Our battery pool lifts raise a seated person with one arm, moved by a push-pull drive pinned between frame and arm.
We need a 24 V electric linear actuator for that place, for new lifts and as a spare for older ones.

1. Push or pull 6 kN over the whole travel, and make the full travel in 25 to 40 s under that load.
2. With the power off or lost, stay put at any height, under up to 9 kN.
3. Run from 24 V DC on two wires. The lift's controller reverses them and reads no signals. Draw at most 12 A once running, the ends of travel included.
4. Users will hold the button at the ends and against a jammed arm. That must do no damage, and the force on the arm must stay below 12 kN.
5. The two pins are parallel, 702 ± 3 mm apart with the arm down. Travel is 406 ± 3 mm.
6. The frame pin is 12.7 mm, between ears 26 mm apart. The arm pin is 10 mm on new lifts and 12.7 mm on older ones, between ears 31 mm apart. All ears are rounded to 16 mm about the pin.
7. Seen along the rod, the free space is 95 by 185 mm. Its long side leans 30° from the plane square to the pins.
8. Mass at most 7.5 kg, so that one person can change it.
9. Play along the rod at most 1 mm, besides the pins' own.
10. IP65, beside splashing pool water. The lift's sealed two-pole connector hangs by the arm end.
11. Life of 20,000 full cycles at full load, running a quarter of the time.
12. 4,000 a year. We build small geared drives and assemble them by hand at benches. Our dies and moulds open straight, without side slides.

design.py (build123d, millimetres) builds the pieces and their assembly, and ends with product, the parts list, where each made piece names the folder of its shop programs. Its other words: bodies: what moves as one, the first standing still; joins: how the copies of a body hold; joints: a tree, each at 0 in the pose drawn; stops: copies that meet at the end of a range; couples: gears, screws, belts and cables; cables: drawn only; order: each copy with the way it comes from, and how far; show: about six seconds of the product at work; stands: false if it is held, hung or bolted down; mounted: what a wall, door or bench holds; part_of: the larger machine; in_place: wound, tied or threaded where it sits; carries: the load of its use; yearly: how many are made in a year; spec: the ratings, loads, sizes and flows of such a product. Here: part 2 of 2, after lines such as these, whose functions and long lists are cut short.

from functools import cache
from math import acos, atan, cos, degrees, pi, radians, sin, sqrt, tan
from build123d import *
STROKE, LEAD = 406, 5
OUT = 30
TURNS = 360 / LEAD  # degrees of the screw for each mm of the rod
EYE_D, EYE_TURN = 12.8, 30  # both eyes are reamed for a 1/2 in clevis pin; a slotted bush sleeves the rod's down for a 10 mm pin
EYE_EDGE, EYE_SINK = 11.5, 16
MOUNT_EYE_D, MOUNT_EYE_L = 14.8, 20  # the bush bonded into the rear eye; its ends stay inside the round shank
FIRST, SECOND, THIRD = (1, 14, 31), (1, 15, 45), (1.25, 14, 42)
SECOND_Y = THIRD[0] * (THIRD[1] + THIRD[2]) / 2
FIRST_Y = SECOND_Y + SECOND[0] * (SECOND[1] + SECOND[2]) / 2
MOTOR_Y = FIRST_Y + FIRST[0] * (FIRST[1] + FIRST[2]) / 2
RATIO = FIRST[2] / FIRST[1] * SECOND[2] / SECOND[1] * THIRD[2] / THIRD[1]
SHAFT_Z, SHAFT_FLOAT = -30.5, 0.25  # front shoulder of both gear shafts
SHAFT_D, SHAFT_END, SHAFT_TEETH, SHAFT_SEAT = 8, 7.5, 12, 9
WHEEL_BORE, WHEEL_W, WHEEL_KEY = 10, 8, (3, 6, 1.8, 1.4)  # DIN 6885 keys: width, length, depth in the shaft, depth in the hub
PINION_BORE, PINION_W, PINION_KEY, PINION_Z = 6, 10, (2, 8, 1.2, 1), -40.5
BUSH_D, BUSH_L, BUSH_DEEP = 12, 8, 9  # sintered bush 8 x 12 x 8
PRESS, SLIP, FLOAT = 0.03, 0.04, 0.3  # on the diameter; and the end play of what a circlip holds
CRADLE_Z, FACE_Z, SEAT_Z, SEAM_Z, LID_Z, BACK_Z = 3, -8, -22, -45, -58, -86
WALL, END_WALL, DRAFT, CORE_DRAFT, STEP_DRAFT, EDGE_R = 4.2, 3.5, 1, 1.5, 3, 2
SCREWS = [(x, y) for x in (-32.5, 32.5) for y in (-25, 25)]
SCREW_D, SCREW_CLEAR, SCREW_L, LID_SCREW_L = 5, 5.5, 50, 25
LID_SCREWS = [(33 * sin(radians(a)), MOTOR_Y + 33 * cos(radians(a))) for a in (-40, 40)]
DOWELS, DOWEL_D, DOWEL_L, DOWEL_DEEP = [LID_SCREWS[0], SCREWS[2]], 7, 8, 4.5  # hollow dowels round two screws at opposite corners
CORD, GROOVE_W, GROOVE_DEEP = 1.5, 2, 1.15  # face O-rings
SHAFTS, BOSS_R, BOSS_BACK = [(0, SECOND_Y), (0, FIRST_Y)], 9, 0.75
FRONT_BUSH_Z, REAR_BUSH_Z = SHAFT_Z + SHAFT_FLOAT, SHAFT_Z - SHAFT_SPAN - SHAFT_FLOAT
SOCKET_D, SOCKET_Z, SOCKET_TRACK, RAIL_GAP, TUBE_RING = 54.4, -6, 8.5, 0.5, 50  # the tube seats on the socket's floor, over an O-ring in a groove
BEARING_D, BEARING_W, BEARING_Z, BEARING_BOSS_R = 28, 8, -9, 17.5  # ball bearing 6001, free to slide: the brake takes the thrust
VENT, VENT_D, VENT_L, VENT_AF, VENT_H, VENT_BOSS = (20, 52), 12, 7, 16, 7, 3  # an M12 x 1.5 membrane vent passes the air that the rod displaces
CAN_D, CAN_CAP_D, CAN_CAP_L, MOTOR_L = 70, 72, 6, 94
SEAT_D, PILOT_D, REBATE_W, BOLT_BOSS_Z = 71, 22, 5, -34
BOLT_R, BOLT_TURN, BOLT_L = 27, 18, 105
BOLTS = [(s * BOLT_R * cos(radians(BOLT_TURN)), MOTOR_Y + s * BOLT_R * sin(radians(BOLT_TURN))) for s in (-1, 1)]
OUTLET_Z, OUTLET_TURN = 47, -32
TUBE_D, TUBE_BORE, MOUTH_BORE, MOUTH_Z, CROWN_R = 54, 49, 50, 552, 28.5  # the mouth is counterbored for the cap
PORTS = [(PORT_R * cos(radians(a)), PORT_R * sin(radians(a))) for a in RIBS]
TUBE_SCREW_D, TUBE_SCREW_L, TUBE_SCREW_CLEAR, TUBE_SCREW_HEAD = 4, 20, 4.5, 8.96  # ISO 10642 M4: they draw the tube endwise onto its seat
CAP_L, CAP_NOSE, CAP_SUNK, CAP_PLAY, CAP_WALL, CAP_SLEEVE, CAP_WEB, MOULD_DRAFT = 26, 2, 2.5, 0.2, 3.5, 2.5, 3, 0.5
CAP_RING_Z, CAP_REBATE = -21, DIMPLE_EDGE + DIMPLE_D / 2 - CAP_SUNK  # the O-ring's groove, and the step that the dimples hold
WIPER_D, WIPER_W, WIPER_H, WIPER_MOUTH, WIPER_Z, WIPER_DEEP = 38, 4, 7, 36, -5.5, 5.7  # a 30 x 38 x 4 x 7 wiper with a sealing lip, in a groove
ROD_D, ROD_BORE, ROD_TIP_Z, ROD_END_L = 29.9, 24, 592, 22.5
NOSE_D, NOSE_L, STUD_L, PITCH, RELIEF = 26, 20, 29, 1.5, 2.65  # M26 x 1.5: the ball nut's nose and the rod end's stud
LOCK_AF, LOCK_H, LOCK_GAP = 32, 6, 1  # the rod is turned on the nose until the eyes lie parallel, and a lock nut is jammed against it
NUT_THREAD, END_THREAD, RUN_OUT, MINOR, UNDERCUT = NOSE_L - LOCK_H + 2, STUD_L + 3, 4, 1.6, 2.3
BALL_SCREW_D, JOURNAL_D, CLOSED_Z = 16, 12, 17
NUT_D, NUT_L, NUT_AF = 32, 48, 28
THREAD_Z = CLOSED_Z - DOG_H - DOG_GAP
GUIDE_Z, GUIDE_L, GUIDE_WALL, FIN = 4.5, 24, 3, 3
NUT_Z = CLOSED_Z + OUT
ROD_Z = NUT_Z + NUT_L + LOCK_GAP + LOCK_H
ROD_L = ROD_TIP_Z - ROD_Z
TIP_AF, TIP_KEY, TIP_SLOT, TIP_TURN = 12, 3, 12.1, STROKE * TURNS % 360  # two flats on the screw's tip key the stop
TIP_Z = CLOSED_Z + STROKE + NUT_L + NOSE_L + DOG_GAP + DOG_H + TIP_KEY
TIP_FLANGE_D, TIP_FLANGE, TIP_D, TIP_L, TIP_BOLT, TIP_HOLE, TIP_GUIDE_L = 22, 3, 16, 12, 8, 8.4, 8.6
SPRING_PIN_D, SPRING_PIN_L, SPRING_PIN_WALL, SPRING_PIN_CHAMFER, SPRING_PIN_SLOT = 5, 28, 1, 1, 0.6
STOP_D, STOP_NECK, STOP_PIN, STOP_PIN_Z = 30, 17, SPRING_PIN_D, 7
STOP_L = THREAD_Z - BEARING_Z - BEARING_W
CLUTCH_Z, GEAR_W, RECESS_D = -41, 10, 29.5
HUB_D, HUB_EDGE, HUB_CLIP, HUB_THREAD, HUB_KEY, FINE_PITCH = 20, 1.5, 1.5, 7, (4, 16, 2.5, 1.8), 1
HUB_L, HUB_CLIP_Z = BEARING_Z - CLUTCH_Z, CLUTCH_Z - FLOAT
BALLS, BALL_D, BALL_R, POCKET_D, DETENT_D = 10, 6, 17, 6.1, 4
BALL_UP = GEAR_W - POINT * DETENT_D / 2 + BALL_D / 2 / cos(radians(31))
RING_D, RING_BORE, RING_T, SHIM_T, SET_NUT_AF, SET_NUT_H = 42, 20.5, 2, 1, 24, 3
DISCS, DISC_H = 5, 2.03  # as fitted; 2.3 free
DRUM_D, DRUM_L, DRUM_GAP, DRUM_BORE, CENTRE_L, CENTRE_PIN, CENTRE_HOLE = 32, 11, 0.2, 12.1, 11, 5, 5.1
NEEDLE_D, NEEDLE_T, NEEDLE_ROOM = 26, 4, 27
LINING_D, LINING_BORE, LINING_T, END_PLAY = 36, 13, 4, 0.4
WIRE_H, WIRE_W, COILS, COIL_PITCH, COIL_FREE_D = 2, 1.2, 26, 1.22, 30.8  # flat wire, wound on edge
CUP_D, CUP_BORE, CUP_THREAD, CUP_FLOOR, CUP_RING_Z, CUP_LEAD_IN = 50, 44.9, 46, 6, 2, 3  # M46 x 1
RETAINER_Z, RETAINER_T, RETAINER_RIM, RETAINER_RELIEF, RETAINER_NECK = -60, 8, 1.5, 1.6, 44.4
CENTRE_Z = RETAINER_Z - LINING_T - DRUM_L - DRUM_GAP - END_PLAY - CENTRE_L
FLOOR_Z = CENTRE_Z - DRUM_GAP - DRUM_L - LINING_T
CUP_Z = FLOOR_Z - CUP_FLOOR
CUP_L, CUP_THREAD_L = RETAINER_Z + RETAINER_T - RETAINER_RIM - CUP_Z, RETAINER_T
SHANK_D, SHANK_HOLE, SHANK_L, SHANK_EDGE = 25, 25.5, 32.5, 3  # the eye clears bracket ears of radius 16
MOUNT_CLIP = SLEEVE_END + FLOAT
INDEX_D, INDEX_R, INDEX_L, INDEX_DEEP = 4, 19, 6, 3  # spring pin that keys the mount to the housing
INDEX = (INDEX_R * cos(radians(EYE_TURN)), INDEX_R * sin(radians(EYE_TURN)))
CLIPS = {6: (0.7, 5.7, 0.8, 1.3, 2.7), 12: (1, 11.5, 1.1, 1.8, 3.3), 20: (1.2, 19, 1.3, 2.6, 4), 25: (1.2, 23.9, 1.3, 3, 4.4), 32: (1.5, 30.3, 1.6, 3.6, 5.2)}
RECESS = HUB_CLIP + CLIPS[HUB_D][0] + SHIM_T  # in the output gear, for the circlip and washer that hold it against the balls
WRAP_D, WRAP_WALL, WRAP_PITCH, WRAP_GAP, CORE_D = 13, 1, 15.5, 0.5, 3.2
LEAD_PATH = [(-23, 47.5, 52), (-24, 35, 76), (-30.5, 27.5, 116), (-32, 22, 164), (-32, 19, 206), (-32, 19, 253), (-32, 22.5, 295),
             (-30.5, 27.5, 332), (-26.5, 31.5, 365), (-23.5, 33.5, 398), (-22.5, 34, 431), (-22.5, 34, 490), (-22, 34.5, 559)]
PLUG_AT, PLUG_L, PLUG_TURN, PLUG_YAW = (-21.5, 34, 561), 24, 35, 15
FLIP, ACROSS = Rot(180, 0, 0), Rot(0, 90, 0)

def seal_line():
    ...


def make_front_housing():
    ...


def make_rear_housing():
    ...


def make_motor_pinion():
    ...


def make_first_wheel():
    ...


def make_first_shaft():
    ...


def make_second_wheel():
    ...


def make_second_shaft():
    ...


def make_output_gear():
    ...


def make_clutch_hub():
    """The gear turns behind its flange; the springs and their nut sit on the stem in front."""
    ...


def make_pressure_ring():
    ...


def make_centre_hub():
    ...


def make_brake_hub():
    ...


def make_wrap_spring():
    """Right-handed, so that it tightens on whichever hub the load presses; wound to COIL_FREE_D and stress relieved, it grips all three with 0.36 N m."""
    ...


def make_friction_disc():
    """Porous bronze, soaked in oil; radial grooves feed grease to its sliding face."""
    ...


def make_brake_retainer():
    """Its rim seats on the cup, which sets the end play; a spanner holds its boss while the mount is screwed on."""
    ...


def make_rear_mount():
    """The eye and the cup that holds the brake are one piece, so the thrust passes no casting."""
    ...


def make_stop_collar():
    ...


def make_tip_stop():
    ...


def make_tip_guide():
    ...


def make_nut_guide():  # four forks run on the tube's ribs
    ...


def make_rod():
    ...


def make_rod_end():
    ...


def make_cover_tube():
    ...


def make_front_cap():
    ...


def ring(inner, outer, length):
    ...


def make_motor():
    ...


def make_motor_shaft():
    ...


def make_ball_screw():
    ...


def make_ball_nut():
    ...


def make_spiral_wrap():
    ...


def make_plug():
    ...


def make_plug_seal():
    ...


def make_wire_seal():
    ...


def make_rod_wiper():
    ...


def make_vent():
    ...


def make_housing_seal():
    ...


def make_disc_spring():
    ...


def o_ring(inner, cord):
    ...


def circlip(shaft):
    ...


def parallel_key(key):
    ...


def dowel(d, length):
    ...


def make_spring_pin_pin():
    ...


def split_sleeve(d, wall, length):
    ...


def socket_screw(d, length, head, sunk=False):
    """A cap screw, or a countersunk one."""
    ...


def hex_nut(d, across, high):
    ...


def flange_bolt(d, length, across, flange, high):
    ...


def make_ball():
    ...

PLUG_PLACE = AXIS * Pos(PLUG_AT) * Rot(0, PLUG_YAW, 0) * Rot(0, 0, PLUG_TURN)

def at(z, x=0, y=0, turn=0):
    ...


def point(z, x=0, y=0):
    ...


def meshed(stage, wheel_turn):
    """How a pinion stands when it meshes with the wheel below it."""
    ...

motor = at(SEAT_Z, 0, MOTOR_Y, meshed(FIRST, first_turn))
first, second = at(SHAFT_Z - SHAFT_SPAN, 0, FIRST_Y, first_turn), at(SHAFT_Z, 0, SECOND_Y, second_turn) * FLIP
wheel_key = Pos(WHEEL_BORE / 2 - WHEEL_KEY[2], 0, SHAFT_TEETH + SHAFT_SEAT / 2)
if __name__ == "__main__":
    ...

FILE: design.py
    bush, brake_hub, lining, disc, needles = ring(SHAFT_D, BUSH_D, BUSH_L), make_brake_hub(), make_friction_disc(), make_disc_spring(), ring(JOURNAL_D, NEEDLE_D, NEEDLE_T)
    brakes = [at(RETAINER_Z) * FLIP, at(FLOOR_Z)]
    ring_z = CLUTCH_Z + BALL_UP + BALL_D / 2
    assembly = Compound(children=[
        at(0) * make_front_housing(),  # Front housing-1

        at(0) * make_rear_housing(),  # Rear housing-1
        at(SEAM_Z + GROOVE_DEEP / 2) * make_housing_seal(),  # Housing seal-1
        *[at(SEAM_Z - DOWEL_L / 2, *p) * ring(SCREW_CLEAR, DOWEL_D, DOWEL_L) for p in DOWELS],  # Dowel
        *[at(FACE_Z, *p) * ring(5.3, 10, 1) for p in SCREWS],  # Washer
        *[at(FACE_Z + 1, *p) * socket_screw(SCREW_D, SCREW_L, 8.5) for p in SCREWS],  # Housing screw
        *[at(LID_Z, *p) * FLIP * socket_screw(SCREW_D, LID_SCREW_L, 8.5) for p in LID_SCREWS],  # Lid screw
        at(BACK_Z, *VENT) * FLIP * make_vent(),  # Vent-1
        *[at(z, *p) * bush for z in (FRONT_BUSH_Z, REAR_BUSH_Z - BUSH_L) for p in SHAFTS],  # Bush
        at(FLOOR_Z - BUSH_L) * bush,  # Bush-5
        at(SEAT_Z, 0, MOTOR_Y) * make_motor(),  # Motor-1
        motor * make_motor_shaft(),  # Motor shaft-1
        at(SEAT_Z - GROOVE_DEEP / 2, 0, MOTOR_Y) * o_ring(SEAT_D - 2 * REBATE_W, CORD),  # Motor seal-1
        *[at(SEAT_Z + MOTOR_L, *p) * flange_bolt(SCREW_D, BOLT_L, 8, 11.8, 5.4) for p in BOLTS],  # Motor bolt
        motor * Pos(0, 0, PINION_Z - SEAT_Z) * make_motor_pinion(),  # Motor pinion-1
        motor * Pos(PINION_BORE / 2 - PINION_KEY[2], 0, PINION_Z + PINION_W / 2 - SEAT_Z) * parallel_key(PINION_KEY),  # Pinion key-1
        motor * Pos(0, 0, PINION_Z - SEAT_Z - FLOAT - CLIPS[PINION_BORE][0]) * circlip(PINION_BORE),  # Pinion circlip-1
        first * make_first_shaft(),  # First shaft-1
        first * Pos(0, 0, SHAFT_TEETH) * make_first_wheel(),  # First wheel-1
        second * make_second_shaft(),  # Second shaft-1
        second * Pos(0, 0, SHAFT_TEETH) * make_second_wheel(),  # Second wheel-1
        *[shaft * wheel_key * parallel_key(WHEEL_KEY) for shaft in (first, second)],  # Wheel key
        at(CLUTCH_Z) * make_output_gear(),  # Output gear-1
        at(CLUTCH_Z) * make_clutch_hub(),  # Clutch hub-1

        *[at(CLUTCH_Z + BALL_UP) * p * make_ball() for p in PolarLocations(BALL_R, BALLS)],  # Clutch ball
        at(ring_z) * make_pressure_ring(),  # Pressure ring-1
        *[at(ring_z + RING_T + (k + k % 2) * DISC_H) * Rot(180 * k, 0, 0) * disc for k in range(DISCS)],  # Disc spring
        at(ring_z + RING_T + DISCS * DISC_H) * hex_nut(HUB_D, SET_NUT_AF, SET_NUT_H),  # Clutch nut-1
        at(CLUTCH_Z + RECESS - SHIM_T) * ring(HUB_D, 28, SHIM_T),  # Shim-1
        at(CLUTCH_Z + HUB_CLIP) * circlip(HUB_D),  # Clutch circlip-1
        at(CLUTCH_Z + HUB_L / 2, JOURNAL_D / 2 - HUB_KEY[2]) * parallel_key(HUB_KEY),  # Hub key-1
        at(HUB_CLIP_Z - CLIPS[JOURNAL_D][0]) * circlip(JOURNAL_D),  # Hub circlip-1
        at(0) * make_ball_screw(),  # Ball screw-1
        at(BEARING_Z) * ring(JOURNAL_D, 17.1, BEARING_W),  # Bearing inner ring-1
        at(BEARING_Z) * ring(17.2, BEARING_D, BEARING_W),  # Bearing outer ring-1
        at(THREAD_Z - STOP_L) * make_stop_collar(),  # Stop collar-1
        at(STOP_PIN_Z, SPRING_PIN_L / 2) * ACROSS * Rot(0, 0, 90) * make_spring_pin_pin(),  # Collar pin-1
        at(RETAINER_Z) * make_brake_retainer(),  # Brake retainer-1
        *[p * lining for p in brakes],  # Friction disc
        *[p * Pos(0, 0, LINING_T) * brake_hub for p in brakes],  # Brake hub
        *[at(z) * needles for z in (CENTRE_Z + CENTRE_L, CENTRE_Z - NEEDLE_T)],  # Thrust bearing
        at(CENTRE_Z) * make_centre_hub(),  # Centre hub-1
        at(CENTRE_Z + CENTRE_L / 2, -15) * ACROSS * dowel(CENTRE_PIN, 30),  # Centre pin-1
        at(CENTRE_Z + (CENTRE_L - COILS * COIL_PITCH) / 2) * make_wrap_spring(),  # Wrap spring-1
        at(CUP_Z, turn=EYE_TURN) * make_rear_mount(),  # Rear mount-1
        at(CUP_Z + CUP_RING_Z + GROOVE_W / 2) * o_ring(47, CORD),  # Mount seal-1
        at(CUP_Z + INDEX_DEEP - INDEX_L / 2, *INDEX) * split_sleeve(INDEX_D, 0.8, INDEX_L),  # Index pin-1
        at(CUP_Z - MOUNT_CLIP - CLIPS[SHANK_D][0]) * circlip(SHANK_D),  # Mount circlip-1
        at(CUP_Z + EYE_EDGE - SHANK_L, turn=EYE_TURN) * ACROSS * Pos(0, 0, -MOUNT_EYE_L / 2) * ring(EYE_D, MOUNT_EYE_D, MOUNT_EYE_L),  # Mount eye bush-1
        at(NUT_Z) * make_ball_nut(),  # Ball nut-1
        at(NUT_Z + GUIDE_Z) * make_nut_guide(),  # Nut guide-1
        at(NUT_Z + GUIDE_Z - CLIPS[NUT_D][0], turn=90) * circlip(NUT_D),  # Guide circlip-1
        at(TIP_Z, turn=TIP_TURN) * make_tip_stop(),  # Tip stop-1
        at(TIP_Z + (TIP_FLANGE + TIP_L - TIP_GUIDE_L) / 2) * make_tip_guide(),  # Tip guide-1
        at(TIP_Z + TIP_L) * flange_bolt(TIP_BOLT, 25, 13, 18, 8.1),  # Tip bolt-1
        at(ROD_Z - LOCK_H) * hex_nut(NOSE_D, LOCK_AF, LOCK_H),  # Rod lock nut-1
        at(ROD_Z) * make_rod(),  # Rod-1
        at(ROD_TIP_Z, turn=EYE_TURN) * make_rod_end(),  # Rod end-1
        at(ROD_TIP_Z + ROD_END_L - EYE_EDGE, turn=EYE_TURN) * ACROSS * split_sleeve(EYE_D, 1.25, 26),  # Rod eye bush-1
        at(SOCKET_Z) * make_cover_tube(),  # Cover tube-1
        at(SOCKET_Z - GROOVE_DEEP / 2) * o_ring(TUBE_RING, CORD),  # Tube seal-1
        *[at(FACE_Z - END_WALL, *p) * FLIP * socket_screw(TUBE_SCREW_D, TUBE_SCREW_L, TUBE_SCREW_HEAD, sunk=True) for p in PORTS],  # Tube screw
        at(MOUTH_Z - CAP_SUNK) * make_front_cap(),  # Front cap-1
        at(MOUTH_Z - CAP_SUNK + CAP_RING_Z + GROOVE_W / 2) * o_ring(47, CORD),  # Cap seal-1
        at(MOUTH_Z - CAP_SUNK + WIPER_Z) * make_rod_wiper(),  # Rod wiper-1
        at(0) * make_spiral_wrap(),  # Spiral wrap-1
        PLUG_PLACE * make_plug(),  # Plug-1
        PLUG_PLACE * Pos(0, 0, PLUG_L) * make_plug_seal(),  # Plug seal-1
        PLUG_PLACE * make_wire_seal(),  # Wire seal-1
    ])

X, BACK = [1, 0, 0], [-1, 0, 0]


def thread(male, d, pitch, start, end, x=0, y=0):
    return {"male": male, "d": d, "pitch": pitch, "from": [x, y, start], "to": [x, y, end]}


def made(folder, material, finish, **more):
    return {"folder": folder, "material": material, "finish": finish, **more}


def bought(name, material, finish, **more):
    return {"bought": name, "material": material, "finish": finish, **more}


def put(names, way, travel):
    return {"put": names.split(", "), "from": way, "travel": travel}


def copies(name, count):
    return ", ".join(f"{name}-{k + 1}" for k in range(count))


def across(turn):
    return [0, cos(radians(turn)), sin(radians(turn))]


def core(side):
    """One core of the lead, from the motor's grommet through the wrap into the plug."""
    out = [0, sin(radians(OUTLET_TURN)), -cos(radians(OUTLET_TURN))]
    apart = WRAP_D / 2 - WRAP_WALL - CORE_D / 2
    dx, dy = side * cos(radians(PLUG_TURN)), side * sin(radians(PLUG_TURN))
    start = point(OUTLET_Z + 2 * side, out[1] * CAN_D / 2, MOTOR_Y + out[2] * CAN_D / 2)
    inside = [["frame", point(z, x + apart * dx, y + apart * dy)] for x, y, z in LEAD_PATH[:-1]]
    return [["frame", start, out], *inside, ["frame", (PLUG_PLACE * Pos(2.5 * side, 0, 2)).position, PLUG_PLACE.z_axis.direction]]


CASE, GROUND, SPRING = "case-hardening steel 16MnCr5", "ground steel", "spring steel"
MOTOR = "permanent-magnet DC motor 24 V 140 W, 3000 rpm, 0.45 N m, 9 A, sealed, with thermal switch and leads"
BALL_SCREW = f"ball screw and nut 16 x 5, thread {TIP_Z - THREAD_Z} long, 13.5 kN, nut with M26 x 1.5 nose; screw's ends and nut's flats, groove and stop dogs machined to order, timed to the thread"
PLUG = "sealed two-pole plug, 13 A, crimp contacts"  # the fuse and the reversing switch belong to the lift's control
product = {
    "name": "Electric linear actuator, 24 V, 406 mm stroke",
    "yearly": 4000,
    "part_of": "pool lift",
    "stands": False,
    "mounted": ["Rear mount-1"],
    "pieces": {
        "Front housing": made("front_housing", "aluminium A380", "#1c1c1c paint"),
        "Rear housing": made("rear_housing", "aluminium A380", "#1c1c1c paint"),
        "Cover tube": made("cover_tube", "aluminium 6063-T6", "satin aluminium", set=True),
        "Front cap": made("front_cap", "acetal (POM)", "black plastic"),
        "Rod": made("rod", "stainless steel 316", "blackened steel", threads=[thread(False, NOSE_D, PITCH, 0, NUT_THREAD), thread(False, NOSE_D, PITCH, ROD_L, ROD_L - END_THREAD)]),
        "Rod end": made("rod_end", "stainless steel 316", "bright stainless steel", threads=[thread(True, NOSE_D, PITCH, -STUD_L, -RELIEF)]),
        "Rear mount": made("rear_mount", "alloy steel 42CrMo4", "zinc steel", threads=[thread(False, CUP_THREAD, FINE_PITCH, CUP_L, CUP_L - CUP_THREAD_L)]),
        "Brake retainer": made("brake_retainer", "alloy steel 42CrMo4", "steel", threads=[thread(True, CUP_THREAD, FINE_PITCH, 0, RETAINER_T - RETAINER_RIM - RETAINER_RELIEF)]),
        "Motor pinion": made("motor_pinion", CASE, GROUND),
        "First wheel": made("first_wheel", CASE, GROUND),
        "First shaft": made("first_shaft", CASE, GROUND),
        "Second wheel": made("second_wheel", CASE, GROUND),
        "Second shaft": made("second_shaft", CASE, GROUND),
        "Output gear": made("output_gear", CASE, GROUND),
        "Clutch hub": made("clutch_hub", CASE, GROUND, threads=[thread(True, HUB_D, FINE_PITCH, HUB_L, HUB_L - HUB_THREAD)]),
        "Pressure ring": made("pressure_ring", "tool steel O1", GROUND),
        "Centre hub": made("centre_hub", CASE, GROUND),
        "Brake hub": made("brake_hub", CASE, GROUND),
        "Wrap spring": made("wrap_spring", SPRING, SPRING),
        "Friction disc": made("friction_disc", "sintered bronze", "bronze"),
        "Stop collar": made("stop_collar", "steel C45", "steel"),
        "Tip stop": made("tip_stop", "steel C45", "steel"),
        "Tip guide": made("tip_guide", "acetal (POM)", "white plastic"),
        "Nut guide": made("nut_guide", "acetal (POM)", "white plastic"),
        "Motor": bought(MOTOR, "steel", "#161616 paint", grams=1400),
        "Motor shaft": bought(MOTOR, "steel", "steel", grams=10),
        "Ball screw": bought(BALL_SCREW, "bearing steel", "bright steel", grams=740, threads=[thread(True, BALL_SCREW_D, LEAD, THREAD_Z, TIP_Z), thread(False, TIP_BOLT, 1.25, TIP_Z, TIP_Z - 16)]),
        "Ball nut": bought(BALL_SCREW, "bearing steel", "grey steel", grams=230, threads=[thread(False, BALL_SCREW_D, LEAD, 0, NUT_L + NOSE_L), thread(True, NOSE_D, PITCH, NUT_L, NUT_L + NOSE_L)]),
        "Rod lock nut": bought("hex lock nut M26x1.5, 32 across flats, 6 high", "steel", "zinc steel", threads=[thread(False, NOSE_D, PITCH, 0, LOCK_H)]),
        "Clutch nut": bought("hex lock nut M20x1, 24 across flats, 3 high", "steel", "zinc steel", threads=[thread(False, HUB_D, FINE_PITCH, 0, SET_NUT_H)]),
        "Vent": bought("screw-in membrane vent M12 x 1.5 with its O-ring, IP67, 4 l/min at 70 mbar", "PA6", "black plastic", threads=[thread(True, VENT_D, PITCH, 0, -VENT_L)]),
        "Bearing inner ring": {"bought": "BEARING 6001"},
        "Bearing outer ring": {"bought": "BEARING 6001"},
        "Thrust bearing": bought("needle thrust bearing AXK 1226 with two AS washers, 12 x 26 x 4", "bearing steel 100Cr6", GROUND, grams=10),
        "Bush": bought("sintered bronze bush 8 x 12 x 8", "sintered bronze SINT-A50, oil-soaked", "bronze"),
        "Clutch ball": {"bought": "BALL 6"},
        "Disc spring": bought("disc spring DIN 2093 C, 40 x 20.4 x 1, 1020 N", "spring steel 51CrV4", "dark grey steel"),
        "Shim": bought("shim ring 20 x 28 x 1, steel, DIN 988", "steel", "steel"),
        "Clutch circlip": bought("shaft circlip DIN 471 20 x 1.2, groove 19 x 1.3", SPRING, "blackened steel", flexible=True),
        "Pinion circlip": bought("shaft circlip DIN 471 6 x 0.7, groove 5.7 x 0.8", SPRING, "blackened steel", flexible=True),
        "Hub circlip": bought("shaft circlip DIN 471 12 x 1, groove 11.5 x 1.1", SPRING, "blackened steel", flexible=True),
        "Guide circlip": bought("shaft circlip DIN 471 32 x 1.5, groove 30.3 x 1.6", SPRING, "blackened steel", flexible=True),
        "Mount circlip": bought("shaft circlip DIN 471 25 x 1.2, groove 23.9 x 1.3, stainless", "stainless spring steel", "stainless steel", flexible=True),
        "Pinion key": bought("round-ended key 2 x 2 x 8, DIN 6885 A", "steel C45", "steel"),
        "Wheel key": bought("round-ended key 3 x 3 x 6, DIN 6885 A", "steel C45", "steel"),
        "Hub key": bought("round-ended key 4 x 4 x 16, DIN 6885 A", "steel C45", "steel"),
        "Centre pin": bought("hardened dowel pin 5 m6 x 30, steel, ISO 8734", "hardened steel, 60 HRC", GROUND),
        "Collar pin": bought("slotted spring pin ISO 8752 5 x 28, heavy duty, 17.54 kN", SPRING, SPRING),
        "Index pin": bought("spring pin 4 x 6, ISO 8752, stainless", "stainless spring steel", "stainless steel"),
        "Rod eye bush": bought("slotted spring bush 12.8 x 10.3 x 26, stainless", "stainless spring steel", "stainless steel"),
        "Mount eye bush": bought("plain bush 12.8 x 14.8 x 20, stainless, turned to order", "stainless steel 316", "stainless steel"),
        "Dowel": bought("hollow dowel 7 x 5.5 x 8, steel", "steel", GROUND),
        "Washer": {"bought": "ISO7089 M5", "finish": "stainless steel"},
        "Housing screw": {"bought": "ISO4762 M5x50", "finish": "stainless steel"},
        "Lid screw": {"bought": "ISO4762 M5x25", "finish": "stainless steel"},
        "Tube screw": {"bought": "ISO10642 M4x20", "finish": "zinc steel"},
        "Motor bolt": bought("hex flange sealing bolt M5 x 105, stainless, with a bonded seal under its head", "stainless steel 304", "stainless steel", threads=[thread(True, SCREW_D, 0.8, 20 - BOLT_L, -BOLT_L)]),
        "Tip bolt": bought("hex flange bolt M8 x 25, class 8.8, zinc plated, DIN 6921", "steel, class 8.8", "zinc steel", threads=[thread(True, TIP_BOLT, 1.25, -2.5, -25)]),
        "Housing seal": bought(f"O-ring {seal_line().length / pi - CORD:.0f} x 1.5, NBR, laid in its groove", "rubber NBR", "black rubber"),
        "Motor seal": {"bought": "ORING 61x1.5"},
        "Mount seal": {"bought": "ORING 47x1.5"},
        "Tube seal": {"bought": "ORING 50x1.5"},
        "Cap seal": {"bought": "ORING 47x1.5"},
        "Rod wiper": bought("double-lip rod wiper and seal 30 x 38 x 4 x 7, polyurethane", "polyurethane rubber", "black rubber"),
        "Spiral wrap": bought("spiral cable wrap 13 mm, polyethylene", "HDPE", "#161618 plastic", flexible=True),
        "Plug": bought(PLUG, "PA6", "#8f8d88 plastic"),
        "Plug seal": bought(PLUG, "silicone", "#e0501a rubber"),
        "Wire seal": bought(PLUG, "silicone", "#e0501a rubber"),
    },
    "bodies": {
        "frame": ["Front housing-1"],
        "armature": ["Motor shaft-1", "Motor pinion-1", "Pinion key-1", "Pinion circlip-1"],
        "first gear": ["First shaft-1", "First wheel-1", "Wheel key-1"],
        "second gear": ["Second shaft-1", "Second wheel-1", "Wheel key-2"],
        "screw": ["Ball screw-1", "Bearing inner ring-1", "Stop collar-1", "Collar pin-1", "Tip stop-1", "Tip guide-1", "Tip bolt-1",
                  "Output gear-1", "Clutch hub-1", *copies("Clutch ball", BALLS).split(", "), "Pressure ring-1", *copies("Disc spring", DISCS).split(", "), "Clutch nut-1", "Shim-1", "Clutch circlip-1", "Hub key-1", "Hub circlip-1",
                  "Centre hub-1", "Centre pin-1", "Brake hub-1", "Brake hub-2", "Friction disc-1", "Friction disc-2", "Thrust bearing-1", "Thrust bearing-2", "Wrap spring-1"],
        "rod": ["Rod-1", "Ball nut-1", "Rod lock nut-1", "Nut guide-1", "Guide circlip-1", "Rod end-1", "Rod eye bush-1"],
    },
    "joins": [
        *[[a, b, "press"] for a, b in [
            ("Bush-1", "Front housing-1"), ("Bush-2", "Front housing-1"), ("Bush-3", "Rear housing-1"), ("Bush-4", "Rear housing-1"), ("Bush-5", "Rear mount-1"),
            ("First wheel-1", "First shaft-1"), ("Second wheel-1", "Second shaft-1"), ("Collar pin-1", "Stop collar-1"), ("Index pin-1", "Rear mount-1"),
            ("Rod eye bush-1", "Rod end-1")]],
        ["Clutch circlip-1", "Clutch hub-1", "snap"], ["Cover tube-1", "Front cap-1", "stake"],
        ["Mount eye bush-1", "Rear mount-1", "glue"],
        # Thread locker, which all the other screws get too
        *[[a, b, "glue"] for a, b in [("Rod-1", "Ball nut-1"), ("Rod end-1", "Rod-1"), ("Tip bolt-1", "Ball screw-1"), ("Brake retainer-1", "Rear mount-1"), ("Clutch nut-1", "Clutch hub-1")]],
    ],
    "joints": [
        # The motor's range is the turns of one stroke; it can run on against the clutch
        {"name": "motor", "type": "hinge", "on": "frame", "moves": "armature", "at": point(PINION_Z, 0, MOTOR_Y), "axis": X, "range": [-OUT * TURNS * RATIO, (STROKE - OUT) * TURNS * RATIO]},
        {"name": "first", "type": "hinge", "on": "frame", "moves": "first gear", "at": point(SHAFT_Z, 0, FIRST_Y), "axis": X},
        {"name": "second", "type": "hinge", "on": "frame", "moves": "second gear", "at": point(SHAFT_Z, 0, SECOND_Y), "axis": X},
        {"name": "screw", "type": "hinge", "on": "frame", "moves": "screw", "at": point(BEARING_Z), "axis": X},
        {"name": "stroke", "type": "slide", "on": "frame", "moves": "rod", "at": point(MOUTH_Z), "axis": X, "range": [-OUT, STROKE - OUT]},
    ],
    "couples": [
        {"follows": "first", "drive": "motor", "ratio": -FIRST[1] / FIRST[2], "between": ["First wheel-1", "Motor pinion-1"]},
        {"follows": "second", "drive": "first", "ratio": -SECOND[1] / SECOND[2], "between": ["Second wheel-1", "First shaft-1"]},
        {"follows": "screw", "drive": "second", "ratio": -THIRD[1] / THIRD[2], "between": ["Output gear-1", "Second shaft-1"]},
        {"follows": "stroke", "drive": "screw", "ratio": -1 / TURNS, "between": ["Ball nut-1", "Ball screw-1"]},
    ],
    "stops": [{"joint": "stroke", "at": -OUT, "between": ["Ball nut-1", "Stop collar-1"]}, {"joint": "stroke", "at": STROKE - OUT, "between": ["Ball nut-1", "Tip stop-1"]}],
    "cables": [{"d": CORE_D, "finish": finish, "through": core(side)} for side, finish in ((1, "grey plastic"), (-1, "black plastic"))],
    "order": [
        {"group": "rod", "steps": [{"put": ["Rod-1"]}, put("Rod end-1", X, 40), put("Rod eye bush-1", across(EYE_TURN), 40)]},
        {"group": "screw unit", "steps": [
            {"put": ["Ball screw-1", "Ball nut-1"]}, put("Nut guide-1", BACK, 200), put("Guide circlip-1", BACK, 170), put("Rod lock nut-1", X, 420),
            put("Tip stop-1", X, 20), put("Tip guide-1", X, 20), put("Tip bolt-1", X, 40), put("@rod", X, 440),
            put("Stop collar-1", BACK, 140), put("Collar pin-1", across(0), 30), put("Bearing inner ring-1, Bearing outer ring-1", BACK, 120), put("Hub key-1", across(0), 20)]},

        {"group": "clutch", "steps": [
            {"put": ["Clutch hub-1"]}, put("Output gear-1", BACK, 20), put("Shim-1", BACK, 20), put("Clutch circlip-1", BACK, 20), put(copies("Clutch ball", BALLS), X, 30),
            put("Pressure ring-1", X, 30), *[put(f"Disc spring-{k + 1}", X, 20) for k in range(DISCS)], put("Clutch nut-1", X, 20)]},
        {"group": "motor", "steps": [{"put": ["Motor-1", "Motor shaft-1"]}, put("Pinion key-1", across(meshed(FIRST, meshed(SECOND, meshed(THIRD, 0)))), 10), put("Motor pinion-1", BACK, 20), put("Pinion circlip-1", BACK, 10)]},

        {"group": "first gear", "steps": [{"put": ["First shaft-1"]}, put("Wheel key-1", across(meshed(SECOND, meshed(THIRD, 0))), 10), put("First wheel-1", X, 20)]},
        {"group": "second gear", "steps": [{"put": ["Second shaft-1"]}, put("Wheel key-2", across(meshed(THIRD, 0)), 10), put("Second wheel-1", BACK, 20)]},
        {"group": "mount", "steps": [{"put": ["Rear mount-1"]}, put("Bush-5", X, 60), put("Mount eye bush-1", across(EYE_TURN), 40), put("Mount seal-1", BACK, 40)]},
        {"group": "lid", "steps": [{"put": ["Rear housing-1"]}, put("Bush-3, Bush-4", X, 20), put("Vent-1", BACK, 20)]},
        {"group": "tube", "steps": [{"put": ["Front cap-1"]}, put("Rod wiper-1", X, 20), put("Cap seal-1", BACK, 20), put("Cover tube-1", BACK, 40)]},
        {"put": ["Front housing-1"]}, put("Bush-1, Bush-2, Dowel-1, Dowel-2", BACK, 30), put("@screw unit", X, 130),
        put("Tube seal-1", X, 640), put("@tube", X, 640), put(copies("Tube screw", len(PORTS)), BACK, 50),
        put("@clutch", BACK, 110), put("Hub circlip-1", BACK, 80),
        put("Motor seal-1", X, 40), put("@motor", X, 60), put(copies("Motor bolt", 2), X, 120), put("@first gear", BACK, 40), put("@second gear", BACK, 40),
        put("Brake retainer-1", BACK, 70), put("Friction disc-1", BACK, 60), put("Brake hub-1", BACK, 60), put("Thrust bearing-1", BACK, 50),
        put("Centre hub-1", BACK, 50), put("Centre pin-1", across(0), 40), put("Thrust bearing-2", BACK, 40), put("Brake hub-2", BACK, 40),
        # A pin key holds the hub by its peg holes while the spring is twisted up its taper, and the mount is screwed on
        put("Wrap spring-1", BACK, 50), put("Friction disc-2", BACK, 20), put("@mount", BACK, 70),
        put("Housing seal-1", BACK, 100), put("@lid", BACK, 100), put("Index pin-1", BACK, 40), put("Mount circlip-1", BACK, 40),
        put(copies("Washer", 4), X, 20), put(copies("Housing screw", 4), X, 60), put(copies("Lid screw", 2), BACK, 40),
        {"put": ["Spiral wrap-1"], "in_place": "wound"}, put("Plug-1, Plug seal-1, Wire seal-1", X, 40),
    ],
    "show": [{"move": {"motor": (STROKE - OUT) * TURNS * RATIO}, "seconds": 3, "steady": True}, {"move": {"motor": -OUT * TURNS * RATIO}, "seconds": 3, "steady": True}],
    "carries": [{"on": ["Rod end-1"], "newtons": 6800, "way": BACK}],
    "spec": {"volts": 24, "watts": 215, "ip": 65, "loads": [{"on": "Rod end-1", "newtons": 6800, "way": way} for way in (BACK, X)],
             "work": [{"drive": "motor", "by": "motor", "out": "stroke", "travel": STROKE, "newtons": 6800, "rated": 450}]},
}
